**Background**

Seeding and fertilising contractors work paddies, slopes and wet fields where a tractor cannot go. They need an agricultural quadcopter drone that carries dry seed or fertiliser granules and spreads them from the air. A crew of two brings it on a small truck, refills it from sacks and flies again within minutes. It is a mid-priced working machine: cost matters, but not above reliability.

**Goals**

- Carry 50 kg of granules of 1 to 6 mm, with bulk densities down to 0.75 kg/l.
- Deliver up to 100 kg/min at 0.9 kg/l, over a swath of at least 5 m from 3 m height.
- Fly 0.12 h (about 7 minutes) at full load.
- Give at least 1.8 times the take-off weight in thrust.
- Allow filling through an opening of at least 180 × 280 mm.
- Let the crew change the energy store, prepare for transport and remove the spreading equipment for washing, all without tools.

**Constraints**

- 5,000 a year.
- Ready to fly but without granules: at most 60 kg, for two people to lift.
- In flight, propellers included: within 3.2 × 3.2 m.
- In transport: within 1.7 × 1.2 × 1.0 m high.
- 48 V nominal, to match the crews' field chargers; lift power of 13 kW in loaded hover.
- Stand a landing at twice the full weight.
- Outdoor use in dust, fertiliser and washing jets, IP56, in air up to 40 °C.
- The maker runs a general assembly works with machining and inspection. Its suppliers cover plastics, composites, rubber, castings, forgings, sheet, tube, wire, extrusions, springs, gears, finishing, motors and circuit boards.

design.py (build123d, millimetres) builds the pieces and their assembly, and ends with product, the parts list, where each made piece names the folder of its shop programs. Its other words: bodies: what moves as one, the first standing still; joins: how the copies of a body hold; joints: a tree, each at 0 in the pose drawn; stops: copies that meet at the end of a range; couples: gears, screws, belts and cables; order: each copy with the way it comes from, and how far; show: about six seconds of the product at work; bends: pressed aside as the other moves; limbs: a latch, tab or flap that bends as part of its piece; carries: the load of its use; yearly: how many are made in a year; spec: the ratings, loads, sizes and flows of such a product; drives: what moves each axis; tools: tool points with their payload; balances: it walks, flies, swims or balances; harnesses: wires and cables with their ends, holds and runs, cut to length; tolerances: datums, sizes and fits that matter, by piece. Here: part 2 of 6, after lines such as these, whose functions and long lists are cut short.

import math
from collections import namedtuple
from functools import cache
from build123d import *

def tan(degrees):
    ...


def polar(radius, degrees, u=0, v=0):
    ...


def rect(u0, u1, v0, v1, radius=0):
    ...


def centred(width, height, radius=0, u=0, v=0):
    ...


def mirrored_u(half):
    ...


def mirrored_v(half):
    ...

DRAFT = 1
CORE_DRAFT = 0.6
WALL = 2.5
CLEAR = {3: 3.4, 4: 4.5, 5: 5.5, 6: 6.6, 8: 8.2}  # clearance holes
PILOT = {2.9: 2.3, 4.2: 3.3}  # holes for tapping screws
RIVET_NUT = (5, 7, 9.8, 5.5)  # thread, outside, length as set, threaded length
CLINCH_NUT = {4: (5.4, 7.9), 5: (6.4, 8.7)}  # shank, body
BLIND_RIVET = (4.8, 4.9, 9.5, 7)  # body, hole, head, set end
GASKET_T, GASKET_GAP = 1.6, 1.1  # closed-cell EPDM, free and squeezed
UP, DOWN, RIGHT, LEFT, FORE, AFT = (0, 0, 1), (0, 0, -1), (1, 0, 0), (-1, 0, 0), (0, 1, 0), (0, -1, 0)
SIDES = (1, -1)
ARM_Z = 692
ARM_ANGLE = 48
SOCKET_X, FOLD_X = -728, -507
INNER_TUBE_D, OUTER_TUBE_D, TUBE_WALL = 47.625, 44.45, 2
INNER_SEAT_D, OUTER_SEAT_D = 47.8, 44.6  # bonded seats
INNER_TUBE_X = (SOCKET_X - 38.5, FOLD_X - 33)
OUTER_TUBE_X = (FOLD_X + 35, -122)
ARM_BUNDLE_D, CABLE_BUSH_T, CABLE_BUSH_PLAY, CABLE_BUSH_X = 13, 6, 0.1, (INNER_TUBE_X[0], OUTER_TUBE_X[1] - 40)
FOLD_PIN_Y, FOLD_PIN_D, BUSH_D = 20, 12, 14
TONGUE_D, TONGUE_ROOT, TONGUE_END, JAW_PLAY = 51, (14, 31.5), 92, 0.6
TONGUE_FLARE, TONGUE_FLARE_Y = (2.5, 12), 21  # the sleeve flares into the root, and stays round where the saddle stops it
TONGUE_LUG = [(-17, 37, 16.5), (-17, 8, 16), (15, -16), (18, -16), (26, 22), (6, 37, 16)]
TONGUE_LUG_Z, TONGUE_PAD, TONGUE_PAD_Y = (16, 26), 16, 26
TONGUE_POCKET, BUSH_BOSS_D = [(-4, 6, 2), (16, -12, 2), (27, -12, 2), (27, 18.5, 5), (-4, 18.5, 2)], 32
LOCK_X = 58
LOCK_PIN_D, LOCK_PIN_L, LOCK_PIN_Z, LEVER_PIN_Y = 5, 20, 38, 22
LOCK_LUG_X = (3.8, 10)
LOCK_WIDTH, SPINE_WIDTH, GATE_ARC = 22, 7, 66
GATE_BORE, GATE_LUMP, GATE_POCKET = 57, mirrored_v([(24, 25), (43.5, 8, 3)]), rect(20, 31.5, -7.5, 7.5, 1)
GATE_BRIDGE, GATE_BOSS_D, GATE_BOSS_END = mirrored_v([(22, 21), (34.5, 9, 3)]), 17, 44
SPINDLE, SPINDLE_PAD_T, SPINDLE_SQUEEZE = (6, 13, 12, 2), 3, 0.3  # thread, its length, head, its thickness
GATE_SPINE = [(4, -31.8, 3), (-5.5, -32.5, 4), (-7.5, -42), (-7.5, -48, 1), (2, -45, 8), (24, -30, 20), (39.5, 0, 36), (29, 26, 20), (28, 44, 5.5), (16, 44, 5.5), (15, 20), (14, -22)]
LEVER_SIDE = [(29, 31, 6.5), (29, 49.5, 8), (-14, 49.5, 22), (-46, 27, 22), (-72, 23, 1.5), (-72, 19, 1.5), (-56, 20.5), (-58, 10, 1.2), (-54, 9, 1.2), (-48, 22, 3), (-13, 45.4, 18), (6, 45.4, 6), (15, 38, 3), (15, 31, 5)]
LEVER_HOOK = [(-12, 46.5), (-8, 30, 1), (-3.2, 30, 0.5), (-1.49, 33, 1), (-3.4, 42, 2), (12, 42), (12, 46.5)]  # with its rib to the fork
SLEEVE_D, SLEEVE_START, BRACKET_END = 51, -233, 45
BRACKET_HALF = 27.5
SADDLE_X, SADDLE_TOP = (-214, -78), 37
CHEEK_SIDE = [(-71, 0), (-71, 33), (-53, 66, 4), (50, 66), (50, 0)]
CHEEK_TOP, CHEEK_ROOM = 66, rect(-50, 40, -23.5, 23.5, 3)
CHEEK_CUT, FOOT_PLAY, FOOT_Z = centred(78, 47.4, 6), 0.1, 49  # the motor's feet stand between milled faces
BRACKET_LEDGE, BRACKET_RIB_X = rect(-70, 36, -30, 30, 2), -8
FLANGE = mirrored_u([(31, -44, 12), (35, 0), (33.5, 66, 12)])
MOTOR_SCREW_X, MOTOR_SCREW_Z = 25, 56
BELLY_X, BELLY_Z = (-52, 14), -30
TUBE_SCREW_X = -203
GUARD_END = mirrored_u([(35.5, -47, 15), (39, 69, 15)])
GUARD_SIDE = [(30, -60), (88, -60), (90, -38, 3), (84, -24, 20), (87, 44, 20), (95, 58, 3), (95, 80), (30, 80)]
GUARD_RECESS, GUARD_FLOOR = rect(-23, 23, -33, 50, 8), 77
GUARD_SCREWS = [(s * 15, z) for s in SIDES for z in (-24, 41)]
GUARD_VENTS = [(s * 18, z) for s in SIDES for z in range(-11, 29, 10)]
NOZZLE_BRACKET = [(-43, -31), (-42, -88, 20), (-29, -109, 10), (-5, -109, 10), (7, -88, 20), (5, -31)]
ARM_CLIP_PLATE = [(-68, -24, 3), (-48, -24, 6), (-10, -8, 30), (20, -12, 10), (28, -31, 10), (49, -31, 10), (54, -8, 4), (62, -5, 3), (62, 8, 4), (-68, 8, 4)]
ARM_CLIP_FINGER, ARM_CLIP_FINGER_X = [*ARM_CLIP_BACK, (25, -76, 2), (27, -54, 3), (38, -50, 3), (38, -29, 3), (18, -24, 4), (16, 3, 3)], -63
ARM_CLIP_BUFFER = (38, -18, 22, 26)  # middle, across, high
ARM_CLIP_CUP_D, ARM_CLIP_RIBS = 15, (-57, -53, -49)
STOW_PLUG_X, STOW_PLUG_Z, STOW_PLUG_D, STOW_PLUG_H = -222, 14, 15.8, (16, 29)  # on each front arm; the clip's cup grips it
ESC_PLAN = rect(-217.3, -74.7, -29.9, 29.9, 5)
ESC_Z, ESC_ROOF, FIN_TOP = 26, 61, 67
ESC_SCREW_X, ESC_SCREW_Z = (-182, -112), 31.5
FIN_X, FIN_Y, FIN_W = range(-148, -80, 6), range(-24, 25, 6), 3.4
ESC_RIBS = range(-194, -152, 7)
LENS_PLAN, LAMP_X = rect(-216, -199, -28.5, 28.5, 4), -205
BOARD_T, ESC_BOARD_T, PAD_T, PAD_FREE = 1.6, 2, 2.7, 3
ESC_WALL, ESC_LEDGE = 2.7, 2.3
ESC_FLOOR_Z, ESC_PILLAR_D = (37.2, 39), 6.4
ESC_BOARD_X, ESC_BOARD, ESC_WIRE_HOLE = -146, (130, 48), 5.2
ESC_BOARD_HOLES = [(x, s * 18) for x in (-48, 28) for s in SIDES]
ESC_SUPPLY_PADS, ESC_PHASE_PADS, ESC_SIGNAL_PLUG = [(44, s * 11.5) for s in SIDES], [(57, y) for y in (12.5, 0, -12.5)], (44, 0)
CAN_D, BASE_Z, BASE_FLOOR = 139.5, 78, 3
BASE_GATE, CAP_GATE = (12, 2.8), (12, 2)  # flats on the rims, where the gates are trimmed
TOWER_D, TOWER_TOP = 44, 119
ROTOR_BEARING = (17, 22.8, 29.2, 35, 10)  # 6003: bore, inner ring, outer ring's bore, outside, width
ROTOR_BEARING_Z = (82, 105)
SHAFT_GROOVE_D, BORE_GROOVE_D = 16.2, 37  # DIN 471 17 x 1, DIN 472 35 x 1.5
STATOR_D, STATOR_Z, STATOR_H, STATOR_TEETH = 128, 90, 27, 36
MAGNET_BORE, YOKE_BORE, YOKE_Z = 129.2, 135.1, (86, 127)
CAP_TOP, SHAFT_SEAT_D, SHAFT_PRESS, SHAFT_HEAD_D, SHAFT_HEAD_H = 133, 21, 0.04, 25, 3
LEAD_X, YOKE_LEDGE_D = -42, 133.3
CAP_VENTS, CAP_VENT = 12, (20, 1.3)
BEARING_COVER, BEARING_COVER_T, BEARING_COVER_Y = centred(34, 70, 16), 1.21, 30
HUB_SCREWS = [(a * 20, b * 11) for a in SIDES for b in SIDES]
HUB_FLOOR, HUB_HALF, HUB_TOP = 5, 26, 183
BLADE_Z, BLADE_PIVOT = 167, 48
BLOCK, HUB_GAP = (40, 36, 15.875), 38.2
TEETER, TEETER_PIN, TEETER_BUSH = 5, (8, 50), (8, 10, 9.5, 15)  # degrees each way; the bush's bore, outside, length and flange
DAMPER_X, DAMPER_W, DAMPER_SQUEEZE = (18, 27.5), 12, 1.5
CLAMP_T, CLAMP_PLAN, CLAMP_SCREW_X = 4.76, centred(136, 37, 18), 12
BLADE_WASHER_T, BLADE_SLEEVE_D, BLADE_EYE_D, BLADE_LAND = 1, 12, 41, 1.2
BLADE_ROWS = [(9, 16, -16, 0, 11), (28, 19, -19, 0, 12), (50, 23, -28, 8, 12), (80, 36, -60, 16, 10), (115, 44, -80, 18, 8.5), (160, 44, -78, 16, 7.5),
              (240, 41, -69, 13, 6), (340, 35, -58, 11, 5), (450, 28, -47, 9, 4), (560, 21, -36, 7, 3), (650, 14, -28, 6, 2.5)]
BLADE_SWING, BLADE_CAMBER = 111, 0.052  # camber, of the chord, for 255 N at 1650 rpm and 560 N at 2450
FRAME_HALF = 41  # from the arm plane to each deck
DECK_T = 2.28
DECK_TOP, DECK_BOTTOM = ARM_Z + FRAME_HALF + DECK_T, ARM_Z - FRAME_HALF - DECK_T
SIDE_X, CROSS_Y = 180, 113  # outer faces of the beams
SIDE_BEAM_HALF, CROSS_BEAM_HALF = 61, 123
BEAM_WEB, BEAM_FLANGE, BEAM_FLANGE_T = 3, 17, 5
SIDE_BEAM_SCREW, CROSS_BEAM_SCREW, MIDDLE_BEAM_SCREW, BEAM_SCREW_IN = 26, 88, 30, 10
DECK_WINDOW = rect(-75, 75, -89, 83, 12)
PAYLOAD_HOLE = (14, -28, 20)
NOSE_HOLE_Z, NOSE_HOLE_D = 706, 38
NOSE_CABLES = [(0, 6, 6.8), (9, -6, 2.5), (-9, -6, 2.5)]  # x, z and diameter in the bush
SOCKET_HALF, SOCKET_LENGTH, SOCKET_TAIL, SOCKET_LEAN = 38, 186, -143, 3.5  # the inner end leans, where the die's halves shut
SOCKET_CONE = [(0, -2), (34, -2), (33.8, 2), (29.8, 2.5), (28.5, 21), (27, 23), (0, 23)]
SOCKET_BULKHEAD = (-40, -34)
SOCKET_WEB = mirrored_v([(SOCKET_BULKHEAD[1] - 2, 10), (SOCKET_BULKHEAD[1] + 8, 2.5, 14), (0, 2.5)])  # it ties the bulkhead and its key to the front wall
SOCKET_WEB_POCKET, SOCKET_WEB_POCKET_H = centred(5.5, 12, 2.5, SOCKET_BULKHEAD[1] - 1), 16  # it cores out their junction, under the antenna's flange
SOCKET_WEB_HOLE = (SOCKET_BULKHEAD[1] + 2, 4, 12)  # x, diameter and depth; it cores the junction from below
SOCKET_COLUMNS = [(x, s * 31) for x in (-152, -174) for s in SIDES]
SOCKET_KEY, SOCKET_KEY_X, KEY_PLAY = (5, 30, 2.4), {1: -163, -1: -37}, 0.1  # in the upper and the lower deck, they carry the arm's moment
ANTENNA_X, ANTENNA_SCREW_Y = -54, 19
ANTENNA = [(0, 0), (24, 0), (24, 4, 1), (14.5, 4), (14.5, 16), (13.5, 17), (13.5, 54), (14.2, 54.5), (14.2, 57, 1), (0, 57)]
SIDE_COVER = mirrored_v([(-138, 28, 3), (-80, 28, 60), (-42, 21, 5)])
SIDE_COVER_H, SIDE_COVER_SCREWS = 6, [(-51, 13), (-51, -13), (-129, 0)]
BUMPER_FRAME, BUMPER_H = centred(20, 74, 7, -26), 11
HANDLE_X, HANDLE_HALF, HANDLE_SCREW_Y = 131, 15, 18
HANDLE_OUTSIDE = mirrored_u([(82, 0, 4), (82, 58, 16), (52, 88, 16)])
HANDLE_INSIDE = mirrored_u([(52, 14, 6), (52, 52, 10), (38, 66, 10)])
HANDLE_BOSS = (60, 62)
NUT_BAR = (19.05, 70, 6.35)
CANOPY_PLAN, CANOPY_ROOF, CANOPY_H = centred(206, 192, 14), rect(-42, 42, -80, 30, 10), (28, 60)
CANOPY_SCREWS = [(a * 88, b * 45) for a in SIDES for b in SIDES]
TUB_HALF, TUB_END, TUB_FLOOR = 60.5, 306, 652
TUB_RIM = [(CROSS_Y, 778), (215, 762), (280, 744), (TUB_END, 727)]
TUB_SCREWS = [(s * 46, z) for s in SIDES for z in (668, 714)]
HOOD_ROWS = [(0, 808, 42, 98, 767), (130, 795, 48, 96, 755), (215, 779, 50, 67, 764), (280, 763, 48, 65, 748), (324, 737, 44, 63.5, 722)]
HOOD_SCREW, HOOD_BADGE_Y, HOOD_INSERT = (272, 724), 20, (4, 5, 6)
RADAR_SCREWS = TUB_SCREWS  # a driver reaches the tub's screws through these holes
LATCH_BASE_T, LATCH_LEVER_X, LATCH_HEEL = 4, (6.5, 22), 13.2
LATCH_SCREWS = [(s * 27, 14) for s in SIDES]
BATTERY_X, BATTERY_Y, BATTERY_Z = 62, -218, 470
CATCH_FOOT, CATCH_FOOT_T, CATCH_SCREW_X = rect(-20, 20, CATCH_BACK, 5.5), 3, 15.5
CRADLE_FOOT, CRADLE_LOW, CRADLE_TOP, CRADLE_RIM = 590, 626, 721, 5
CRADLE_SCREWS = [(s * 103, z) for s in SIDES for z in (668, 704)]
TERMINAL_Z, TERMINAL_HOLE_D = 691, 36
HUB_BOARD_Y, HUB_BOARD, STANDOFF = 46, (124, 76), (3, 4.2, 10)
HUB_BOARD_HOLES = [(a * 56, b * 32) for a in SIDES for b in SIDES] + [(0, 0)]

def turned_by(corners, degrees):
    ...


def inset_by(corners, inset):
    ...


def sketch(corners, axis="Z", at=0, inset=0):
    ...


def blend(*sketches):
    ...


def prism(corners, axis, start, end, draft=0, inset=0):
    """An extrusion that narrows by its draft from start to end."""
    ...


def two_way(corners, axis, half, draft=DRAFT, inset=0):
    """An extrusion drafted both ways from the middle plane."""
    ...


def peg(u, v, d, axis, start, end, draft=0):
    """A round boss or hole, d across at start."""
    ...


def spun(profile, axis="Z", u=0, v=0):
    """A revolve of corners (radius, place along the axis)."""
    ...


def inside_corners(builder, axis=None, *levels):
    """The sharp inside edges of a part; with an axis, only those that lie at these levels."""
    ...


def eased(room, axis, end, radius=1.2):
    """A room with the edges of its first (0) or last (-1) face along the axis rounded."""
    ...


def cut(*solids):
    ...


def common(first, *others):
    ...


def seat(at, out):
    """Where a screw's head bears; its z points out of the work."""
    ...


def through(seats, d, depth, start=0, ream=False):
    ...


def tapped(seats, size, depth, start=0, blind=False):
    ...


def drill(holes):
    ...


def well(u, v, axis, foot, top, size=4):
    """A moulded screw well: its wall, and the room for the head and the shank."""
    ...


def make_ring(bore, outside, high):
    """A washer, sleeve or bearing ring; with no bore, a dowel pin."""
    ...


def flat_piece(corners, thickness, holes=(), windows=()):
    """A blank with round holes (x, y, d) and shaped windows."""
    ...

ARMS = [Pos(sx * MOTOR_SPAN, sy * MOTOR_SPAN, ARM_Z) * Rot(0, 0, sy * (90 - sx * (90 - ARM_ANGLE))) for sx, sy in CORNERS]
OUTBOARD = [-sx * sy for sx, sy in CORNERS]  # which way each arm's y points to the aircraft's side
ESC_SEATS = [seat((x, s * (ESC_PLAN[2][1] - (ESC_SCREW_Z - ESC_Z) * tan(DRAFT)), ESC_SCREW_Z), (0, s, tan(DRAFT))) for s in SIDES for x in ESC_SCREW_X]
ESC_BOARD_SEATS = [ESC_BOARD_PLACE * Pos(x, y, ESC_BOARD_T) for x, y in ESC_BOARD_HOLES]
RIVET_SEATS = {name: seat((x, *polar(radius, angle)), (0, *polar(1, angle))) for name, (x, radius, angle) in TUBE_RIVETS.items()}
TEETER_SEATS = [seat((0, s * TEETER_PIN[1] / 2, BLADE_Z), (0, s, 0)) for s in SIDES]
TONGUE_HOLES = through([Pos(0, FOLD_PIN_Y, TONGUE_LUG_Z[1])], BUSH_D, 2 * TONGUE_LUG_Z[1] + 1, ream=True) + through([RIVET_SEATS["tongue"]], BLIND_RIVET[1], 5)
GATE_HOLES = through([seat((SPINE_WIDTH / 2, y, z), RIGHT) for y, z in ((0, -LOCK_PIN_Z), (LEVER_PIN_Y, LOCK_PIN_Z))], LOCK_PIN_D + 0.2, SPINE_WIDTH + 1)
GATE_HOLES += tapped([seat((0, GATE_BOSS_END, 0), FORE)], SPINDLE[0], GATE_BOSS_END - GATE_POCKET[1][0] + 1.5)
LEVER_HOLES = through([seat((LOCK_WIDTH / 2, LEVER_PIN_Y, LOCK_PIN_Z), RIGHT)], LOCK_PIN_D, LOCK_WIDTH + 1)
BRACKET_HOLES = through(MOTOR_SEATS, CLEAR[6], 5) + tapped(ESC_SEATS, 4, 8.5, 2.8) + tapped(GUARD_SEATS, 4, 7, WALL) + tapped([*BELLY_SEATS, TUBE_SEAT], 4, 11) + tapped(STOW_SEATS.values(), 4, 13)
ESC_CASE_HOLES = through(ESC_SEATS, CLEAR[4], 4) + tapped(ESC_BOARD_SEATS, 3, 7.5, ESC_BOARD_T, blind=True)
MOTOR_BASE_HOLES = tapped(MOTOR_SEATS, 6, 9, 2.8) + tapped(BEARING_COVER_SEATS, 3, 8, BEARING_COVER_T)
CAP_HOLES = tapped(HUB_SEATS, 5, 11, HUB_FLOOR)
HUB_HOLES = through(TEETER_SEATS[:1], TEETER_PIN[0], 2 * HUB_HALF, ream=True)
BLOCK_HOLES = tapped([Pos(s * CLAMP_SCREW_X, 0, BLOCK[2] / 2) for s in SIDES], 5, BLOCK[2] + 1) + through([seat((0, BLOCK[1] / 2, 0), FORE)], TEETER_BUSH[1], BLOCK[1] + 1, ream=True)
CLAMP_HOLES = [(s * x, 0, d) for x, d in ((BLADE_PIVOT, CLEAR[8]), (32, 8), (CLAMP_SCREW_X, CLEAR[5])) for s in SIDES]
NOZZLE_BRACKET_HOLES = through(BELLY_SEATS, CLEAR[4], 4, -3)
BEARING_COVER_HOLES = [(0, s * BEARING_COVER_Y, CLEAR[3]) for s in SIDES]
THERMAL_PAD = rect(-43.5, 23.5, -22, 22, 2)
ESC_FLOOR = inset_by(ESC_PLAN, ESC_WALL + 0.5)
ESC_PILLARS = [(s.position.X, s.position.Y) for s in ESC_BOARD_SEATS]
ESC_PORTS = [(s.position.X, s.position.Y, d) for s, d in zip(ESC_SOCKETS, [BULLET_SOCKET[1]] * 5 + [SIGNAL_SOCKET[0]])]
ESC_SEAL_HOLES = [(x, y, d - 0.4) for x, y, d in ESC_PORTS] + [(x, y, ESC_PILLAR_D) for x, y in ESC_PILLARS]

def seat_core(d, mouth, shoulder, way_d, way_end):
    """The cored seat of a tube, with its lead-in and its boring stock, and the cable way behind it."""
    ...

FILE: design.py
def tongue_cores():
    half, start = TONGUE_LUG_Z[0] + 1, TONGUE_LUG[0][0] - 1
    sides = [prism(rect(y, TONGUE_LUG[0][1] + 3, -half, half), "X", start, end, DRAFT) for y, end in ((0, TONGUE_ROOT[0] + 0.6), (TONGUE_D / 2 - 1, TONGUE_LUG[4][0]))]
    fork = prism(centred(45.6, 2 * half, 6), "X", start, TONGUE_ROOT[1] - 3, DRAFT).fuse(*sides)
    return fork, seat_core(OUTER_SEAT_D, TONGUE_END, OUTER_TUBE_X[0] - FOLD_X, 38, TONGUE_ROOT[1] - 3)


def make_tongue(machined=True):
    r, (start, shoulder), (rise, run) = TONGUE_D / 2, TONGUE_ROOT, TONGUE_FLARE
    flat = r + 0.2
    plan = [(start, -flat), (50, -flat), (50, TONGUE_FLARE_Y), (shoulder + 2, TONGUE_FLARE_Y), (shoulder - 0.5, flat), (start, flat)]
    flare = spun([(0, 0), (40, 0), (40, shoulder), (r + rise, shoulder, 3), (r - 0.5, shoulder + run), (0, shoulder + run)], "X")
    with BuildPart() as tongue:
        add(common(two_way(plan, "Z", flat), prism(mirrored_v([(-r - 1, 17), (-17, r + 1), (r - 3, r + 1), (r + 1, r - 3)]), "X", 0, 50), flare))
        add(spun([(0, shoulder - 1), (r, shoulder - 1), (r, TONGUE_END - 2), (r - 1, TONGUE_END), (0, TONGUE_END)], "X"))
        add([prism(TONGUE_LUG, "Z", s * TONGUE_LUG_Z[0], s * TONGUE_LUG_Z[1], 2) for s in SIDES])
        add(two_way(rect(LOCK_X - TONGUE_PAD / 2, LOCK_X + TONGUE_PAD / 2, r - 3, TONGUE_PAD_Y), "Z", TONGUE_PAD / 2))
        cut(*tongue_cores(), *(prism(TONGUE_POCKET, "Z", s * TONGUE_LUG_Z[1], s * (TONGUE_LUG_Z[1] - 4.5), 3) - peg(0, FOLD_PIN_Y, BUSH_BOSS_D, "Z", s * TONGUE_LUG_Z[1], s * TONGUE_LUG_Z[0], -3) for s in SIDES))
        cut(*(peg(0, FOLD_PIN_Y, BUSH_D - 1, "Z", s * TONGUE_LUG_Z[1], s * TONGUE_LUG_Z[0], 2) for s in SIDES))
        if machined:
            cut(peg(0, 0, OUTER_SEAT_D, "X", OUTER_TUBE_X[0] - FOLD_X, TONGUE_END))
            drill(TONGUE_HOLES)
    return tongue.part


def gate_sector():
    return [(0, 0), polar(120, -GATE_ARC), polar(120, GATE_ARC)]


def gate_core():
    return peg(0, 0, 4.8, "Y", GATE_BOSS_END, GATE_POCKET[1][0] - 1, DRAFT)


def make_lock_gate(machined=True):
    inner, half = GATE_BORE / 2, LOCK_WIDTH / 2
    lean = (half + 1) * tan(DRAFT)
    with BuildPart() as gate:
        add(common(spun([(0, -half), (inner + 3, -half), (inner + 4, 0), (inner + 3, half), (0, half)], "X"), two_way(gate_sector(), "X", half + 1, 2)))
        add([two_way(GATE_SPINE, "X", SPINE_WIDTH / 2, 1.2), two_way(GATE_LUMP, "X", 2, 1.2), two_way(GATE_BRIDGE, "X", half + 0.5, 1.2), peg(0, 0, GATE_BOSS_D, "Y", inner, GATE_BOSS_END)])
        cut(spun([(0, -half - 1), (inner + lean, -half - 1), (inner, 0), (inner + lean, half + 1), (0, half + 1)], "X"), two_way(GATE_POCKET, "X", half + 1, -DRAFT), gate_core())
        if machined:
            drill(GATE_HOLES)
    return gate.part


def make_gate_spindle():
    """Its pad lies under z = 0."""
    thread, length, head, head_t = SPINDLE
    with BuildPart() as spindle:
        add([peg(0, 0, head, "Z", 0, head_t), peg(0, 0, thread, "Z", head_t, head_t + length)])
        cut(prism([polar(math.sqrt(3), 60 * k) for k in range(6)], "Z", head_t + length - 3.5, head_t + length))
    return spindle.part


def lever_slot():
    return prism(centred(2 * LOCK_LUG_X[0], 40, 0, 0, LOCK_PIN_Z), "Y", 13, 31, -1.5)


def make_lock_lever(machined=True):
    with BuildPart() as lever:
        add(two_way(LEVER_SIDE, "X", LOCK_WIDTH / 2, 1.5))
        add(two_way(LEVER_HOOK, "X", SPINE_WIDTH / 2, 1.5))
        cut(lever_slot())
        if machined:
            drill(LEVER_HOLES)
    return lever.part


def bracket_cores():
    shoulder = OUTER_TUBE_X[1]
    return seat_core(OUTER_SEAT_D, SLEEVE_START, shoulder, 40.4, shoulder + 3), peg(0, 0, 46.4, "X", BRACKET_END, shoulder + 3, CORE_DRAFT)


def make_motor_bracket(machined=True):
    r, inner = SLEEVE_D / 2, BRACKET_HALF - SADDLE_TOP * tan(DRAFT) - 2
    sleeve = spun([(0, SLEEVE_START), (r - 1, SLEEVE_START), (r, SLEEVE_START + 2), (r, BRACKET_END), (0, BRACKET_END)], "X")
    with BuildPart() as bracket:
        add(prism(rect(SADDLE_X[0], 50, -BRACKET_HALF, BRACKET_HALF, 3), "Z", 0, 18, DRAFT))
        add(prism(rect(*SADDLE_X, -BRACKET_HALF, BRACKET_HALF, 3), "Z", 0, SADDLE_TOP, DRAFT))
        add(common(prism(rect(CHEEK_SIDE[0][0] + 0.1, 50, -BRACKET_HALF, BRACKET_HALF), "Z", 0, CHEEK_TOP, DRAFT), prism(CHEEK_SIDE, "Y", -40, 40)))
        add(prism(centred(8, 2 * BRACKET_HALF, 1, STOW_PLUG_X), "Z", 0, STOW_PLUG_Z + 7, DRAFT))
        add([prism(BRACKET_LEDGE, "Z", 0, 4, 5), prism(centred(8, 2 * BRACKET_HALF + 3.4, 3, BRACKET_RIB_X), "Z", 0, 42, DRAFT)])
        # end flange for the guard, and the skirt behind its lower half
        add(common(prism(FLANGE, "X", 35, 50), two_way(rect(BRACKET_END - 5.8, 60, -50, 50), "Z", 70)))
        add(prism(rect(22, 50, -BRACKET_HALF, BRACKET_HALF, 3), "Z", 0, -40, 2))
        cut(prism(rect(25.5, BRACKET_END - 5, -24, 24, 2), "Z", -40, -14, DRAFT), prism(centred(100, 200), "X", BRACKET_END, 70))
        # pockets over the sleeve, with a pad for each controller screw
        pads = [prism(centred(9, 10, 2, x, s * inner), "Z", SADDLE_TOP, 10, -DRAFT) for x in ESC_SCREW_X for s in SIDES]
        cut(prism(rect(SADDLE_X[0] + 2.7, SADDLE_X[1] - 2.7, -inner, inner, 2), "Z", SADDLE_TOP, 14, DRAFT).cut(*pads))
        cut(prism(rect(SADDLE_X[1] + 2, -53, -23.5, 23.5, 2), "Z", CHEEK_TOP, 15, DRAFT))
        add(sleeve)
        cut(prism(CHEEK_ROOM, "Z", CHEEK_TOP, 11, DRAFT), prism(rect(OUTER_TUBE_X[1] + 5, SADDLE_X[1] - 4, -19, 19, 3), "Z", SADDLE_TOP, 12, 3), *bracket_cores())
        add([peg(x, 0, 9, "Z", BELLY_Z, -r + 1.5, -3) for x in (*BELLY_X, TUBE_SCREW_X)])
        if machined:
            cut(peg(0, 0, OUTER_SEAT_D, "X", SLEEVE_START, OUTER_TUBE_X[1]), prism(CHEEK_CUT, "Z", FOOT_Z - 1, CHEEK_TOP))
            drill(BRACKET_HOLES)
    return bracket.part


def guard_body(inset):
    body = common(prism(GUARD_END, "X", BRACKET_END, 100, 3, inset), prism(GUARD_SIDE, "Y", -50, 50, inset=inset))
    return body - prism(GUARD_RECESS, "X", GUARD_FLOOR - inset, 100, -4, -inset)


def make_tip_guard():
    wells = [well(y, z, "X", BRACKET_END, GUARD_FLOOR) for y, z in GUARD_SCREWS]
    with BuildPart() as guard:
        add(guard_body(0))
        cut(guard_body(WALL))
        add([wall for wall, _ in wells])
        cut(*(room for _, rooms in wells for room in rooms))
        cut(*(prism(centred(4, 6.5, 1.5, y, z), "X", GUARD_FLOOR, GUARD_FLOOR - WALL, 3) for y, z in GUARD_VENTS))
    return guard.part


def make_nozzle_bracket(machined=True):
    middle = (NOZZLE_BRACKET[0][0] + NOZZLE_BRACKET[-1][0]) / 2
    with BuildPart() as bracket:
        add(two_way(NOZZLE_BRACKET, "Y", 15))
        cut(*(eased(prism(NOZZLE_BRACKET, "Y", s * 1.5, s * 15, -DRAFT, 3), "Y", -(s < 0)) for s in SIDES))
        add(two_way(rect(BELLY_X[0] - 7, BELLY_X[1] + 7, BELLY_Z - 3, BELLY_Z), "Y", 16))
        add([peg(middle + 2, -87, 26, "Y", 0, s * 12, DRAFT) for s in SIDES])
        cut(*(peg(middle + 2, -87, 20.5, "Y", s * 1.5, s * 12, -DRAFT) for s in SIDES), prism(centred(8, 34, 3.9, middle - 4, -56), "Y", -1.5, 1.5, 3))
        fillet(inside_corners(bracket, "Y", -1.5, 1.5), 1)
        if machined:
            drill(NOZZLE_BRACKET_HOLES)
    return bracket.part


ARM_CLIP_SCREW = (ESC_SCREW_X[1] - ESC_SCREW_X[0]) / 2
ARM_CLIPS = [arm * Plane(ESC_SEATS[1 - side].position + (ARM_CLIP_SCREW, 0, 0), (-side, 0, 0), (0, side, tan(DRAFT))).location for arm, side in zip(ARMS[2:], OUTBOARD[2:])]


def make_arm_clip(hand):
    """hand: 1 on the left arm, -1 on the right."""
    x, y, d, high = ARM_CLIP_BUFFER
    with BuildPart() as clip:
        add(prism(ARM_CLIP_PLATE, "Z", 0, 3, 1.5))
        add(prism([(v, u, *r) for u, v, *r in ARM_CLIP_FINGER], "X", -80, 0) & prism(centred(4.4, 300, 0, ARM_CLIP_FINGER_X), "Z", 0, 40, DRAFT))
        add(peg(x, y, d, "Z", 3, high, 2))
        add([prism(centred(2.2, 20, 1, rib, -8), "Z", 3, 4.5, 8) for rib in ARM_CLIP_RIBS])
        cut(peg(x, y, ARM_CLIP_CUP_D, "Z", high, 3, DRAFT), *(peg(s * ARM_CLIP_SCREW, 0, CLEAR[4], "Z", 0, 3, -DRAFT) for s in SIDES))
        if hand < 0:
            mirror(about=Plane.YZ, mode=Mode.REPLACE)
    return clip.part


def make_stow_plug():
    (shoulder, top), r = STOW_PLUG_H, STOW_PLUG_D / 2
    with BuildPart() as plug:
        add(spun([(CLEAR[4] / 2, 0), (r + 0.7, 0), (r + 0.1, shoulder), (r - 0.1, top - 3), (r - 1.7, top), (4.4, top), (4.1, 4), (CLEAR[4] / 2, 4)]))
    return plug.part


def make_cable_bush(tube_d):
    return make_ring(ARM_BUNDLE_D, tube_d - 2 * TUBE_WALL - CABLE_BUSH_PLAY, CABLE_BUSH_T)


def make_controller_case(machined=True):
    ceiling, ledge = ESC_ROOF - WALL, ESC_FLOOR_Z[1] + GASKET_GAP
    with BuildPart() as case:
        add(prism(ESC_PLAN, "Z", ESC_Z, ESC_ROOF, DRAFT))
        cut(prism(ESC_PLAN, "Z", ESC_Z, ledge, DRAFT, ESC_WALL), prism([(x, y, 3) for x, y, _ in inset_by(ESC_PLAN, ESC_WALL + ESC_LEDGE)], "Z", ledge, ceiling, DRAFT))
        add([prism(centred(FIN_W, FIN_W, 0, x, y), "Z", ESC_ROOF, FIN_TOP, 4) for x in FIN_X for y in FIN_Y if all(math.dist((x, y), b) > 7 for b in ESC_PILLARS)])
        add([prism(centred(4.6, 54, 1, x), "Z", ESC_ROOF, FIN_TOP - 1, 4) for x in ESC_RIBS])
        add([peg(x, y, 8, "Z", z, end, 3) for x, y in ESC_PILLARS for z, end in ((ESC_ROOF, FIN_TOP), (ceiling, ceiling - PAD_T))])
        cut(peg(LAMP_X, 0, 7, "Z", ESC_ROOF, ceiling, 3))
        if machined:
            drill(ESC_CASE_HOLES)
    return case.part


def make_lamp_lens():
    with BuildPart() as lens:
        add(prism(LENS_PLAN, "Z", ESC_ROOF, FIN_TOP, 5))
        fillet(lens.edges().group_by(Axis.Z)[-1], 2.5)
        cut(prism(LENS_PLAN, "Z", ESC_ROOF, FIN_TOP - 2, 8, 2))
    return lens.part


def make_controller_floor():
    """Closes the case from below; the screws through its pillars clamp the board, and its rim presses the seal."""
    (low, top), board = ESC_FLOOR_Z, ESC_BOARD_SEATS[0].position.Z
    with BuildPart() as floor:
        add(prism(ESC_FLOOR, "Z", low, top, 3))
        add([peg(x, y, ESC_PILLAR_D, "Z", top, board, CORE_DRAFT) for x, y in ESC_PILLARS])
        cut(*(peg(x, y, CLEAR[3] - 0.1, "Z", board, low, -CORE_DRAFT) for x, y in ESC_PILLARS), *(peg(x, y, d + 0.5, "Z", low, top, -3) for x, y, d in ESC_PORTS))
    return floor.part


def make_controller_seal():
    """Lies on the floor, and grips each socket."""
    return flat_piece(ESC_FLOOR, GASKET_T, ESC_SEAL_HOLES)


def circuit_board(size, holes, large_holes=(), thickness=BOARD_T):
    return flat_piece(centred(*size, 3), thickness, [*((x, y, 3.2) for x, y in holes), *large_holes])


def header_pegs(x, y):
    """The peg holes of a Mega-Fit 2x2 header."""
    return [(x + s * 8, y - 2.3, 3) for s in SIDES]


def make_controller_board():
    return circuit_board(ESC_BOARD, ESC_BOARD_HOLES, [(*pad, ESC_WIRE_HOLE) for pad in ESC_SUPPLY_PADS + ESC_PHASE_PADS], ESC_BOARD_T)


def make_thermal_pad():
    """Drawn at its free thickness; the board squeezes it by a tenth, and the transistors sink into it."""
    return flat_piece(THERMAL_PAD, PAD_FREE)


# Motors

BEARING_TOP = ROTOR_BEARING_Z[1] + ROTOR_BEARING[4]
FOOT_HALF = CHEEK_CUT[2][1] - FOOT_PLAY / 2


def gate_flat(z, width, depth):
    return prism(rect(CAN_D / 2 - 1, CAN_D / 2, -width / 2, width / 2), "Z", z, z + depth)


def make_motor_base(machined=True):
    r, floor, bore = CAN_D / 2, BASE_Z + BASE_FLOOR, ROTOR_BEARING[3] / 2
    with BuildPart() as base:
        add(spun([(15, BASE_Z), (r, BASE_Z), (r - 0.3, YOKE_Z[0] - 1), (r - 2.3, YOKE_Z[0] - 1), (r - 2.6, floor, 1), (24, floor, 1.5), (23.7, STATOR_Z), (TOWER_D / 2 + 0.7, STATOR_Z),
                  (TOWER_D / 2 + 0.3, TOWER_TOP), (bore - 0.3, TOWER_TOP), (bore - 0.8, ROTOR_BEARING_Z[0]), (15.2, ROTOR_BEARING_Z[0])]))
        add([prism(turned_by(rect(22, r - 1.5, -1.5, 1.5), 30 + 60 * k), "Z", floor, floor + 3.5, 3) for k in range(6)])
        add([peg(0, s * BEARING_COVER_Y, 7.5, "Z", floor, floor + 4, 3) for s in SIDES])
        add(gate_flat(BASE_Z, *BASE_GATE))
        vent = mirrored_v([(39, 14, 4), (60, 23, 4), (64, 0, 30)])
        cut(*(prism(turned_by(vent, 60 * k), "Z", floor, BASE_Z, 4, -2 * (k == 3)) for k in range(6)))
        for a in SIDES:  # feet between the bracket's cheeks, with shoulders that stand on them
            add([prism(centred(13, 7.8, 1.5, a * MOTOR_SCREW_X, s * (FOOT_HALF - 3)), "Z", BASE_Z, FOOT_Z, DRAFT) for s in SIDES])
            add([prism(centred(11, 5.6, 1, a * MOTOR_SCREW_X, s * FOOT_HALF), "Z", BASE_Z, CHEEK_TOP - 0.5, DRAFT) for s in SIDES])
            add(prism(centred(3.5, 2 * FOOT_HALF - 8, 0, a * MOTOR_SCREW_X), "Z", BASE_Z, MOTOR_SCREW_Z + 6, DRAFT))
        if machined:
            cut(peg(0, 0, 2 * bore, "Z", ROTOR_BEARING_Z[0], TOWER_TOP), peg(0, 0, BORE_GROOVE_D, "Z", BEARING_TOP, BEARING_TOP + 1.6), peg(0, 0, 2 * bore + 1, "Z", TOWER_TOP, TOWER_TOP - 1, 45))
            cut(spun([(TOWER_D / 2, STATOR_Z), (25, STATOR_Z), (25, TOWER_TOP), (TOWER_D / 2 - 0.5, TOWER_TOP), (TOWER_D / 2, TOWER_TOP - 0.5)]))
            cut(*(prism(rect(-50, 50, s * FOOT_HALF, s * 40), "Z", FOOT_Z, CHEEK_TOP) for s in SIDES))
            drill(MOTOR_BASE_HOLES)
    return base.part


def make_bearing_cover():
    return flat_piece(BEARING_COVER, BEARING_COVER_T, BEARING_COVER_HOLES)


SPACER = (31, ROTOR_BEARING[3] - 0.2, ROTOR_BEARING_Z[1] - ROTOR_BEARING_Z[0] - ROTOR_BEARING[4])


def make_bearing_spacer():
    return make_ring(*SPACER)


INNER_SPACER, SPACER_COLLAR = (17.2, 22), (30.4, 1, 4)  # bore, outside; the collar centres it until the shaft enters


def make_inner_spacer():
    """With the lower inner ring on the press's anvil, it takes the shaft's pressing force past the balls."""
    with BuildPart() as spacer:
        add([peg(0, 0, INNER_SPACER[1], "Z", 0, SPACER[2]), peg(0, 0, SPACER_COLLAR[0], "Z", *SPACER_COLLAR[1:])])
        cut(peg(0, 0, INNER_SPACER[0], "Z", 0, SPACER[2]))
    return spacer.part


def make_stator():
    top = STATOR_Z + STATOR_H
    with BuildPart() as stator:
        with BuildSketch(Plane.XY.offset(STATOR_Z)):
            Circle(47)
            with PolarLocations(32, 6, 30):
                Circle(7, mode=Mode.SUBTRACT)
            with PolarLocations(55, STATOR_TEETH):
                Rectangle(20, 4.5)
            Circle(STATOR_D / 2, mode=Mode.INTERSECT)
            Circle(TOWER_D / 2 + 0.02, mode=Mode.SUBTRACT)
        extrude(amount=STATOR_H)
        add([prism(turned_by(rect(48, 61, -3.8, 3.8), 360 * k / STATOR_TEETH), "Z", STATOR_Z - 4, top + 4) for k in range(STATOR_TEETH)])
    return stator.part


def make_rotor_yoke():
    """The magnet ring stands on the ledge."""
    ledge, top = STATOR_Z - YOKE_Z[0], YOKE_Z[1] - YOKE_Z[0]
    with BuildPart() as yoke:
        add(spun([(YOKE_LEDGE_D / 2, 0), (CAN_D / 2, 0), (CAN_D / 2, top), (YOKE_BORE / 2 + 0.3, top), (YOKE_BORE / 2, top - 0.3), (YOKE_BORE / 2, ledge), (YOKE_LEDGE_D / 2, ledge)]))
    return yoke.part


CAP_SPIGOT_D, CAP_SPIGOT_Z, CAP_BOSS_Z = YOKE_BORE - 0.1, YOKE_Z[1] - 5, TOWER_TOP + 1.5


def cap_vents():
    """Slots round the rim, through which the ribs throw the cooling air."""
    width, high = CAP_VENT
    return [prism(turned_by(rect(CAN_D / 2 - 7, CAN_D / 2 + 2, -width / 2, width / 2), 360 * (k + 0.5) / CAP_VENTS), "Z", CAP_SPIGOT_Z, YOKE_Z[1] + high, 3) for k in range(CAP_VENTS)]


def make_rotor_cap(machined=True):
    r, rim, spigot, bore = CAN_D / 2, YOKE_Z[1], CAP_SPIGOT_D / 2, SHAFT_SEAT_D / 2
    with BuildPart() as cap:
        add(spun([(bore - 0.6, CAP_TOP), (40, CAP_TOP), (r - 0.2, rim + 3, 1), (r, rim), (spigot + 0.6, rim), (spigot + 0.4, CAP_SPIGOT_Z), (spigot - 2.4, CAP_SPIGOT_Z), (spigot - 2.7, rim + 1.2, 1),
                  (40, CAP_TOP - WALL), (15.5, CAP_TOP - WALL, 1), (15, CAP_BOSS_Z), (bore - 0.3, CAP_BOSS_Z)]))
        add([peg(x, y, 10.5, "Z", CAP_TOP - 1, CAP_TOP - 9, 3) for x, y in HUB_SCREWS])
        add(gate_flat(rim, *CAP_GATE))
        fan = common(prism(rect(14, spigot - 1.5, -1.3, 1.3), "Z", CAP_TOP - 1, rim - 2, 3), prism([(0, rim - 3), (r, rim - 3), (r, rim + 2), (40, CAP_TOP - 1.5), (0, CAP_TOP - 1.5)], "Y", -5, 5))
        add([Rot(0, 0, 60 * k) * fan for k in range(6)])
        cut(*cap_vents())
        if machined:
            cut(peg(0, 0, SHAFT_SEAT_D, "Z", CAP_BOSS_Z, CAP_TOP), spun([(spigot, rim), (r, rim), (r, CAP_SPIGOT_Z), (spigot - 0.5, CAP_SPIGOT_Z), (spigot, CAP_SPIGOT_Z + 0.5)]))
            drill(CAP_HOLES)
    return cap.part


SHAFT_END, SHAFT_GROOVE_Z = BASE_Z + 0.8, ROTOR_BEARING_Z[0] - 1.1
SHAFT_PROFILE = [(ROTOR_BEARING[0] / 2 - 0.5, SHAFT_END), (ROTOR_BEARING[0] / 2, SHAFT_END + 0.5), (ROTOR_BEARING[0] / 2, BEARING_TOP), (SHAFT_SEAT_D / 2 - 0.5, BEARING_TOP),
                 ((SHAFT_SEAT_D + SHAFT_PRESS) / 2, BEARING_TOP + 1), ((SHAFT_SEAT_D + SHAFT_PRESS) / 2, CAP_TOP), (SHAFT_HEAD_D / 2, CAP_TOP), (SHAFT_HEAD_D / 2, CAP_TOP + SHAFT_HEAD_H)]


def make_rotor_shaft():
    with BuildPart() as shaft:
        add(spun([(0, SHAFT_END), *SHAFT_PROFILE, (0, SHAFT_PROFILE[-1][1])]))
        cut(spun(rect(SHAFT_GROOVE_D / 2, 10, SHAFT_GROOVE_Z, ROTOR_BEARING_Z[0])))
    return shaft.part


# Propellers

CLAMP_FACE = BLOCK[2] / 2 + CLAMP_T
HUB_STOP_X, HUB_STOP_Y = 17, 16.3  # the ledges in the fork that end the teeter
HUB_CUT_Z = BLADE_Z - CLAMP_FACE / math.cos(math.radians(TEETER)) - HUB_STOP_X * tan(TEETER)

def make_propeller_hub(machined=True):
    floor = CAP_TOP + HUB_FLOOR
    with BuildPart() as hub:
        add(common(prism(centred(56, 2 * HUB_HALF, 6), "Z", CAP_TOP, HUB_TOP + 1, DRAFT), prism(mirrored_u([(30, CAP_TOP), (30, floor), (19, floor, 3), (13, HUB_TOP, 11)]), "Y", -30, 30)))
        cut(prism(mirrored_u([(HUB_STOP_Y, floor, 0.5), (HUB_STOP_Y + 0.3, HUB_CUT_Z + 0.5), (HUB_GAP / 2 - 0.9, HUB_CUT_Z + 0.5), (HUB_GAP / 2 - 0.3, HUB_TOP + 1)]), "X", -30, 30))
        cut(peg(0, 0, SHAFT_HEAD_D + 0.7, "Z", CAP_TOP, CAP_TOP + SHAFT_HEAD_H + 0.2, 3))  # traps the shaft's head
        cut(peg(0, 0, SHAFT_HEAD_D - 9, "Z", CAP_TOP, floor, -3), *(peg(x, y, CLEAR[5], "Z", CAP_TOP, floor, -3) for x, y in HUB_SCREWS))
        if machined:
            cut(prism(centred(60, HUB_GAP), "Z", HUB_CUT_Z, HUB_TOP + 1), *(s * peg(0, 0, 14, "Z", 0, 3) for s in TEETER_SEATS))
            drill(HUB_HOLES)
    return hub.part


def make_clamp_block():
    with BuildPart() as block:
        Box(*BLOCK)
        drill(BLOCK_HOLES)
    return block.part


DAMPER_H = BLADE_Z - CLAMP_FACE - CAP_TOP - HUB_FLOOR + DAMPER_SQUEEZE
DAMPER = mirrored_u([(5, -1.5), (5, 0), (DAMPER_X[1], 0), (DAMPER_X[1], DAMPER_H, 1), (DAMPER_X[0], DAMPER_H, 1), (DAMPER_X[0] - 3, 4, 3)])


def make_teeter_damper():
    """Drawn at its free height; the lower clamp plate presses both legs."""
    with BuildPart() as damper:
        add(prism(DAMPER, "Y", -DAMPER_W / 2, DAMPER_W / 2))
    return damper.part


def make_clamp_plate():
    return flat_piece(CLAMP_PLAN, CLAMP_T, CLAMP_HOLES)


def aerofoil(x, lead, trail, pitch, thickness, hand):
    """A cambered section with a narrow land at each edge."""
    skins = []
    for side in SIDES:
        points = []
        for k in range(11):
            t = (1 - math.cos(k * math.pi / 10)) / 2
            y, bulge = lead + (trail - lead) * t, 3.07 * t**0.75 * (1 - t) ** 0.9
            camber = 4 * BLADE_CAMBER * bool(pitch) * (lead - trail) * t * (1 - t)
            points.append(Vector(x, hand * y, y * tan(pitch) + camber + side * (BLADE_LAND + (thickness - BLADE_LAND) * bulge) / 2))
        skins.append(points[::side])
    upper, lower = skins
    return Wire([Edge.make_spline(upper, parameters=list(range(11))), Edge.make_line(upper[-1], lower[0]), Edge.make_spline(lower, parameters=list(range(11))), Edge.make_line(lower[-1], upper[0])])


def make_blade(hand):
    """hand: 1 turns anticlockwise, -1 clockwise."""
    half = BLOCK[2] / 2 - BLADE_WASHER_T
    bore = BLADE_SLEEVE_D / 2 + 0.1
    with BuildPart() as blade:
        add(Solid.make_loft([aerofoil(*row, hand) for row in BLADE_ROWS]))
        add(Rot(0, 0, 180) * spun([(bore + 0.1, -half), (BLADE_EYE_D / 2 - 0.3, -half), (BLADE_EYE_D / 2, 0), (BLADE_EYE_D / 2 - 0.3, half), (bore + 0.1, half), (bore, 0)]))
    return blade.part


# Centre frame

SOCKETS = [arm * Pos(SOCKET_X, 0, 0) for arm in ARMS]
SOCKET_TOP = FRAME_HALF + DECK_T
SIDE_BEAMS = [Rot(0, 0, a) * Pos(SIDE_X, 0, ARM_Z) for a in (0, 180)]
FRONT_BEAM, REAR_BEAM = (Rot(0, 0, a) * Pos(CROSS_Y, 0, ARM_Z) for a in (90, -90))
SIDE_COVER_PLACES = {s: Pos(0, s * SOCKET_HALF, -FRAME_HALF) * Rot(-s * (90 - DRAFT), 0, 0) * Pos(0, -s * 38, 0) for s in SIDES}
SIDE_COVER_SEATS = [Pos(x, y, WALL) for x, y in SIDE_COVER_SCREWS]
COLUMN_SEATS = {s: [seat((x, y, s * SOCKET_TOP), (0, 0, s)) for x, y in SOCKET_COLUMNS] for s in SIDES}
WING_SEATS = [seat((sum(SOCKET_BULKHEAD) / 2, s * 27, -SOCKET_TOP), DOWN) for s in SIDES]
ANTENNA_SEATS = [Pos(ANTENNA_X, s * ANTENNA_SCREW_Y, SOCKET_TOP + 4) for s in SIDES]
BEAM_SCREWS = [(a * x, b * y) for x, y in ((SIDE_X - BEAM_SCREW_IN, SIDE_BEAM_SCREW), (MIDDLE_BEAM_SCREW, CROSS_Y - BEAM_SCREW_IN), (CROSS_BEAM_SCREW, CROSS_Y - BEAM_SCREW_IN)) for b in (-1, 1) for a in SIDES]
BEAM_SEATS = {s: [seat((x, y, ARM_Z + s * SOCKET_TOP), (0, 0, s)) for x, y in BEAM_SCREWS] for s in SIDES}
DECK_SEATS = {s: [p * c for p in SOCKETS for c in COLUMN_SEATS[s]] + BEAM_SEATS[s] for s in SIDES}
HANDLE_SEATS = [seat((a * HANDLE_X, b * HANDLE_SCREW_Y, DECK_TOP - DECK_T), DOWN) for a in SIDES for b in SIDES]
LATCH_SEATS = [seat((LATCH_BASE_T, y, z), RIGHT) for y, z in LATCH_SCREWS]
HUB_BOARD_POSTS = [(x, HUB_BOARD_Y + y) for x, y in HUB_BOARD_HOLES]
TUB_ROOM = rect(WALL - TUB_HALF, TUB_HALF - WALL, CROSS_Y + WALL, TUB_END - 2, 3)
TUB_SEATS = [seat((x, TUB_ROOM[0][1] + (TUB_RIM[0][1] - z + 3) * tan(CORE_DRAFT), z), FORE) for x, z in TUB_SCREWS]
RADAR_SEATS = [seat((x, TUB_ROOM[2][1] - (TUB_RIM[0][1] - z + 3) * tan(CORE_DRAFT), z), AFT) for x, z in RADAR_SCREWS]
CRADLE_SEATS = [seat((x, -CROSS_Y - 3.2 - (z + 3 - CRADLE_FOOT) * tan(CORE_DRAFT), z), AFT) for x, z in CRADLE_SCREWS]
TERMINAL_SEATS = [seat((a * BATTERY_X + b * 19, BEAM_WEB - CROSS_Y, 719), FORE) for a in SIDES for b in SIDES]
CATCHES = [Pos(s * BATTERY_X, BEAM_SCREW_IN - CROSS_Y, DECK_TOP) for s in SIDES]
CATCH_SEATS = [p * Pos(s * CATCH_SCREW_X, 0, CATCH_FOOT_T) for p in CATCHES for s in SIDES]


def plan_holes(seats, d):
    return [(round(s.position.X, 2), round(s.position.Y, 2), d) for s in seats]


def deck_outline(wings):
    corners = []
    for socket in SOCKETS:
        edge = [(SOCKET_TAIL - 0.5, -SOCKET_HALF, 2)] + [(-0.5, -SOCKET_HALF, 4)] * wings
        corners += [(*tuple((socket * Pos(x, y)).position)[:2], r) for x, y, r in mirrored_v(edge)]
    return corners


def key_outline(side, play=0):
    length, width, radius = SOCKET_KEY
    return centred(length + play, width + play, radius, SOCKET_KEY_X[side])


KEY_SLOTS = {s: [[(*tuple((socket * Pos(x, y)).position)[:2], r) for x, y, r in key_outline(s, KEY_PLAY)] for socket in SOCKETS] for s in SIDES}
UPPER_DECK_HOLES = plan_holes(DECK_SEATS[1] + HANDLE_SEATS, CLEAR[5]) + plan_holes(CATCH_SEATS, CLEAR[4]) + [(x, y, CLINCH_NUT[4][0]) for x, y in CANOPY_SCREWS]
LOWER_DECK_HOLES = plan_holes(DECK_SEATS[-1], CLEAR[5]) + plan_holes([p * s for p in SOCKETS for s in WING_SEATS], CLEAR[4]) + [PAYLOAD_HOLE] + [(s * 110, 0, 5) for s in SIDES]
LOWER_DECK_HOLES += [(x, y, STANDOFF[1]) for x, y in HUB_BOARD_POSTS]
SOCKET_HOLES = (tapped(COLUMN_SEATS[1] + COLUMN_SEATS[-1], 5, 11.5, DECK_T, blind=True) + tapped(WING_SEATS, 4, 8, DECK_T, blind=True) + tapped(ANTENNA_SEATS, 4, 6.5, 4)
                + tapped([p * s for p in SIDE_COVER_PLACES.values() for s in SIDE_COVER_SEATS], 4, 6.5, WALL) + through([RIVET_SEATS["socket"]], BLIND_RIVET[1], 7))
BEAM_SECTION = mirrored_v([(0, FRAME_HALF, 0.8), (-BEAM_FLANGE, FRAME_HALF, 0.8), (-BEAM_FLANGE, FRAME_HALF - BEAM_FLANGE_T, 0.8), (-BEAM_WEB, FRAME_HALF - BEAM_FLANGE_T, 2)])


def flange_holes(*spacings):
    return tapped([seat((-BEAM_SCREW_IN, a * y, b * FRAME_HALF), (0, 0, b)) for y in spacings for a in SIDES for b in SIDES], 5, BEAM_FLANGE_T + 1)


def web_seats(places):
    return [seat((0, y, z - ARM_Z), RIGHT) for y, z in places]


SIDE_BEAM_HOLES = flange_holes(SIDE_BEAM_SCREW) + through(LATCH_SEATS, RIVET_NUT[1], BEAM_WEB + 1, LATCH_BASE_T)
FRONT_BEAM_HOLES = flange_holes(CROSS_BEAM_SCREW, MIDDLE_BEAM_SCREW) + through(web_seats(TUB_SCREWS), CLEAR[5], BEAM_WEB + 1) + through(web_seats([(0, NOSE_HOLE_Z)]), NOSE_HOLE_D, BEAM_WEB + 1)
REAR_BEAM_HOLES = (flange_holes(CROSS_BEAM_SCREW, MIDDLE_BEAM_SCREW) + through(web_seats(CRADLE_SCREWS), CLEAR[5], BEAM_WEB + 1) + through(web_seats([(s * BATTERY_X, TERMINAL_Z) for s in SIDES]), TERMINAL_HOLE_D, BEAM_WEB + 1)
                   + through(web_seats([(s.position.X, s.position.Z) for s in TERMINAL_SEATS]), CLEAR[4], BEAM_WEB + 1)
                   + tapped([Pos(-BEAM_SCREW_IN, a * BATTERY_X + b * CATCH_SCREW_X, FRAME_HALF) for a in SIDES for b in SIDES], 4, BEAM_FLANGE_T + 1))


def make_upper_deck():
    return flat_piece(deck_outline(False), DECK_T, UPPER_DECK_HOLES, [DECK_WINDOW, *KEY_SLOTS[1]])


def make_lower_deck():
    return flat_piece(deck_outline(True), DECK_T, LOWER_DECK_HOLES, KEY_SLOTS[-1])


def beam(half, mitre, holes):
    with BuildPart() as channel:
        add(prism(BEAM_SECTION, "Y", -half, half))
        add(prism(mirrored_v([(1, half + tan(mitre)), (-20, half - 20 * tan(mitre))]), "Z", -50, 50), mode=Mode.INTERSECT)
        drill(holes)
    return channel.part


def make_side_beam():
    return beam(SIDE_BEAM_HALF, ARM_ANGLE, SIDE_BEAM_HOLES)


def make_front_beam():
    return beam(CROSS_BEAM_HALF, 90 - ARM_ANGLE, FRONT_BEAM_HOLES)


def make_rear_beam():
    return beam(CROSS_BEAM_HALF, 90 - ARM_ANGLE, REAR_BEAM_HOLES)


def socket_body(inset, length):
    walls = prism(rect(-length - inset, 0, -SOCKET_HALF, SOCKET_HALF, 0), "Z", -FRAME_HALF, SOCKET_TOP - inset, DRAFT, inset)
    edges = [prism([(s * 22, SOCKET_TOP + 6), (s * 56, SOCKET_TOP - 28), (s * 56, SOCKET_TOP + 6)], "X", SOCKET_TAIL, 10, inset=-inset) & prism(rect(SOCKET_TAIL + 14 - inset, 20, -70, 70), "Z", 20, 60, -20) for s in SIDES]
    return walls.cut(*edges, prism(rect(-300, SOCKET_TAIL + inset, -50, 50), "Z", FRAME_HALF - 1.4 * inset, 60, -3))


def socket_end():
    return prism(rect(-300, -SOCKET_LENGTH, -60, 60), "Z", -FRAME_HALF, 60, -SOCKET_LEAN)


def socket_room():
    return socket_body(2.3, SOCKET_LENGTH + 6) - socket_end()


def socket_core():
    return seat_core(INNER_SEAT_D, SOCKET_CONE[-1][1], INNER_TUBE_X[0] - SOCKET_X, 43, SOCKET_BULKHEAD[0] - 4)


def web_pocket():
    return prism(SOCKET_WEB_POCKET, "Z", SOCKET_TOP, SOCKET_TOP - SOCKET_WEB_POCKET_H, 3)


def column_pockets(side):
    return [prism(centred(5.2, 48, 2, x), "Y", side * SOCKET_HALF, y - side * 2, 3) for x, y in SOCKET_COLUMNS if y * side > 0]


def make_arm_socket(machined=True):
    hole_x, hole_d, hole_depth = SOCKET_WEB_HOLE
    with BuildPart() as socket:
        add(socket_body(0, SOCKET_LENGTH + 2) - socket_end())
        add(spun(SOCKET_CONE, "X"))
        cut(socket_room())
        ribs = [prism(plan, "Z", -FRAME_HALF, SOCKET_TOP, -CORE_DRAFT) for plan in (rect(*SOCKET_BULKHEAD, -40, 40), SOCKET_WEB)]
        ribs += [prism(centred(9.5, 20, 4.7, x, y + math.copysign(5.25, y)), "Z", -FRAME_HALF, FRAME_HALF, -CORE_DRAFT) for x, y in SOCKET_COLUMNS]
        ribs += [prism(centred(8, 10, 2, x, s * SOCKET_HALF), "Z", -FRAME_HALF, SOCKET_TOP, -DRAFT) for x, y in SIDE_COVER_SCREWS if y >= 0 for s in SIDES]
        ribs += [peg(ANTENNA_X, s * ANTENNA_SCREW_Y, 9, "Z", SOCKET_TOP - 5, SOCKET_TOP, -3) for s in SIDES]
        add([common(rib, socket_body(1, SOCKET_LENGTH)) for rib in ribs])
        gusset = blend(sketch(rect(27, 33.6, -1.8, 1.8), "X", 1), sketch(rect(27, 28.8, -1.2, 1.2), "X", 20))
        add([Rot(30 * k, 0, 0) * gusset for k in range(12)])
        add([prism(key_outline(s), "Z", s * FRAME_HALF, s * (SOCKET_TOP - 0.1), DRAFT) for s in SIDES])
        cut(*(peg(x, y, 3.6, "Z", s * FRAME_HALF, s * (FRAME_HALF - 10), 2) for x, y in SOCKET_COLUMNS for s in SIDES), *column_pockets(1), *column_pockets(-1))
        cut(web_pocket(), peg(hole_x, 0, hole_d, "Z", -FRAME_HALF, hole_depth - FRAME_HALF, 2))
        cut(socket_core(), peg(ANTENNA_X, 0, 13, "Z", SOCKET_TOP, SOCKET_TOP - 3, 3))
        if machined:
            cut(peg(0, 0, INNER_SEAT_D, "X", SOCKET_CONE[-1][1], INNER_TUBE_X[0] - SOCKET_X))
            drill(SOCKET_HOLES)
    return socket.part


def make_side_cover():
    wells = [well(x, y, "Z", 0, SIDE_COVER_H - 0.5) for x, y in SIDE_COVER_SCREWS]
    with BuildPart() as cover:
        add(prism(SIDE_COVER, "Z", 0, SIDE_COVER_H, 8))
        add(prism(rect(-44, -8, -35, 35, 3), "Z", 0, 2, 3))
        add(prism(BUMPER_FRAME, "Z", 0, BUMPER_H, 3))
        add([prism([(-17, 1), (-17, 9), (-9, 2), (-9, 1)], "Y", y - 2, y + 2) & prism(rect(-20, 0, y - 1, y + 1), "Z", 0, 10, 2) for y in range(-28, 29, 14)])
        add(prism(centred(56, 2.4, 1, -92), "Z", SIDE_COVER_H, SIDE_COVER_H + 1.2, 10))
        cut(eased(prism(SIDE_COVER, "Z", 0, SIDE_COVER_H - 2, 8, 2), "Z", -1, 0.4), eased(prism(BUMPER_FRAME, "Z", BUMPER_H, 2, 2, 2.8), "Z", 0))
        add([wall for wall, _ in wells])
        cut(*(room for _, rooms in wells for room in rooms))
        fillet(inside_corners(cover, "Z", 2, SIDE_COVER_H), 0.8)
    return cover.part


def make_antenna():
    with BuildPart() as antenna:
        add(spun(ANTENNA))
        add(peg(0, 0, 6.3, "Z", 0, -3))
        add(prism(centred(35, 6, 1), "Z", 4, 15, 5))
        cut(*(peg(0, s * ANTENNA_SCREW_Y, CLEAR[4], "Z", 0, 4) for s in SIDES))
    return antenna.part


def make_blanking_cap():
    with BuildPart() as cap:
        add(spun([(0, 2), (14, 2), (14.5, 0), (25, 0), (24, 4, 0.8), (0, 4)]))
        cut(*(peg(0, s * ANTENNA_SCREW_Y, CLEAR[4], "Z", 0, 4, -DRAFT) for s in SIDES))
    return cap.part


def handle_room():
    return eased(prism(HANDLE_OUTSIDE, "X", 0, HANDLE_HALF - WALL, DRAFT, 3) - prism(HANDLE_INSIDE, "X", 0, HANDLE_HALF, -DRAFT, -WALL), "X", -1)


def handle_notches():
    return [peg(0, s * HANDLE_SCREW_Y, CLEAR[5], "Z", -1, 4) for s in SIDES]


def make_handle_shell():
    """Two alike make a handle: the clearance boss of one meets the pilot boss of the other."""
    y, z = HANDLE_BOSS
    with BuildPart() as shell:
        add(prism(HANDLE_OUTSIDE, "X", 0, HANDLE_HALF, DRAFT))
        cut(prism(HANDLE_INSIDE, "X", 0, HANDLE_HALF, -DRAFT))
        fillet(shell.edges().group_by(Axis.X)[-1], 3)
        cut(handle_room(), *handle_notches())
        add([peg(y, z, 13, "X", 0, HANDLE_HALF - 1, -DRAFT), peg(-y, z, 8.4, "X", 0, HANDLE_HALF - 1, -DRAFT)])
        add([prism(rect(s * (NUT_BAR[1] / 2 + 0.5), s * (NUT_BAR[1] / 2 + 2.3), 2, 12.5), "X", 0, HANDLE_HALF - 1, -DRAFT) for s in SIDES])
        cut(peg(y, z, 8.8, "X", 3, HANDLE_HALF, -DRAFT), peg(y, z, CLEAR[4], "X", 0, 3), peg(-y, z, PILOT[4.2] + 0.1, "X", 0, HANDLE_HALF - WALL, CORE_DRAFT))
    return shell.part


NUT_BAR_HOLES = tapped([Pos(0, s * HANDLE_SCREW_Y, NUT_BAR[2] / 2) for s in SIDES], 5, NUT_BAR[2] + 1)


def make_nut_bar():
    with BuildPart() as bar:
        Box(*NUT_BAR)
        drill(NUT_BAR_HOLES)
    return bar.part


def hood_top(y):
    (y0, z0, *_), (y1, z1, *_) = HOOD_ROWS[:2]
    return z0 + (z1 - z0) * (y - y0) / (y1 - y0)


CANOPY_GASKET = inset_by(CANOPY_PLAN, -1), inset_by(CANOPY_PLAN, WALL + 1.5)
NOSE_BUSH = NOSE_HOLE_D - CABLE_BUSH_PLAY, BEAM_WEB


def make_canopy_gasket():
    return flat_piece(CANOPY_GASKET[0], GASKET_T, windows=CANOPY_GASKET[1:])


def make_nose_bush():
    with BuildPart() as bush:
        add(make_ring(0, *NOSE_BUSH))
        cut(*(peg(x, y, d, "Z", 0, NOSE_BUSH[1]) for x, y, d in NOSE_CABLES))
    return bush.part


def make_canopy():
    """It stands on its screw wells, and its rim presses the gasket."""
    wells = [well(x, y, "Z", 0, CANOPY_H[1]) for x, y in CANOPY_SCREWS]
    body = lambda inset, foot=GASKET_GAP: blend(sketch(CANOPY_PLAN, "Z", foot, inset), sketch(CANOPY_PLAN, "Z", CANOPY_H[0] - 0.55 * inset, 1.5 + inset), sketch(CANOPY_ROOF, "Z", CANOPY_H[1] - inset, 0.5 * inset))
    with BuildPart() as canopy:
        add(body(0))
        cut(body(WALL))
        fillet([edge for edge in inside_corners(canopy) if edge.bounding_box().size.Z < 0.1], 2)
        add([wall & body(1, 0) for wall, _ in wells])
        add(peg(0, HOOD_BADGE_Y, 8.6, "Z", CANOPY_H[1] - 1, CANOPY_H[1] - 10, DRAFT))
        cut(*(room for _, rooms in wells for room in rooms), peg(0, HOOD_BADGE_Y, PILOT[4.2] + 0.1, "Z", CANOPY_H[1], CANOPY_H[1] - 10, CORE_DRAFT))
    return canopy.part


def hood_body(inset):
    return blend(*(sketch(mirrored_u([(x + (z - 690) * tan(2), 690), (x, z, 8), (half, top, 8)]), "Y", y, inset) for y, top, half, x, z in HOOD_ROWS))


def hood_cheek(y, z):
    (y0, _, _, x0, z0), (y1, _, _, x1, z1) = HOOD_ROWS[2:4]
    a, b = x0 + (z0 - z) * tan(2), x1 + (z1 - z) * tan(2)
    return a + (b - a) * (y - y0) / (y1 - y0)


HOOD_SEATS = [seat((s * (hood_cheek(*HOOD_SCREW) + 0.15), *HOOD_SCREW), (s, 0, 0)) for s in SIDES]
HOOD_HOLES = through(HOOD_SEATS, CLEAR[4], 4)
HOOD_PAD_X = hood_cheek(*HOOD_SCREW) - WALL - 0.3
CANOPY_TOP = DECK_TOP + CANOPY_H[1]
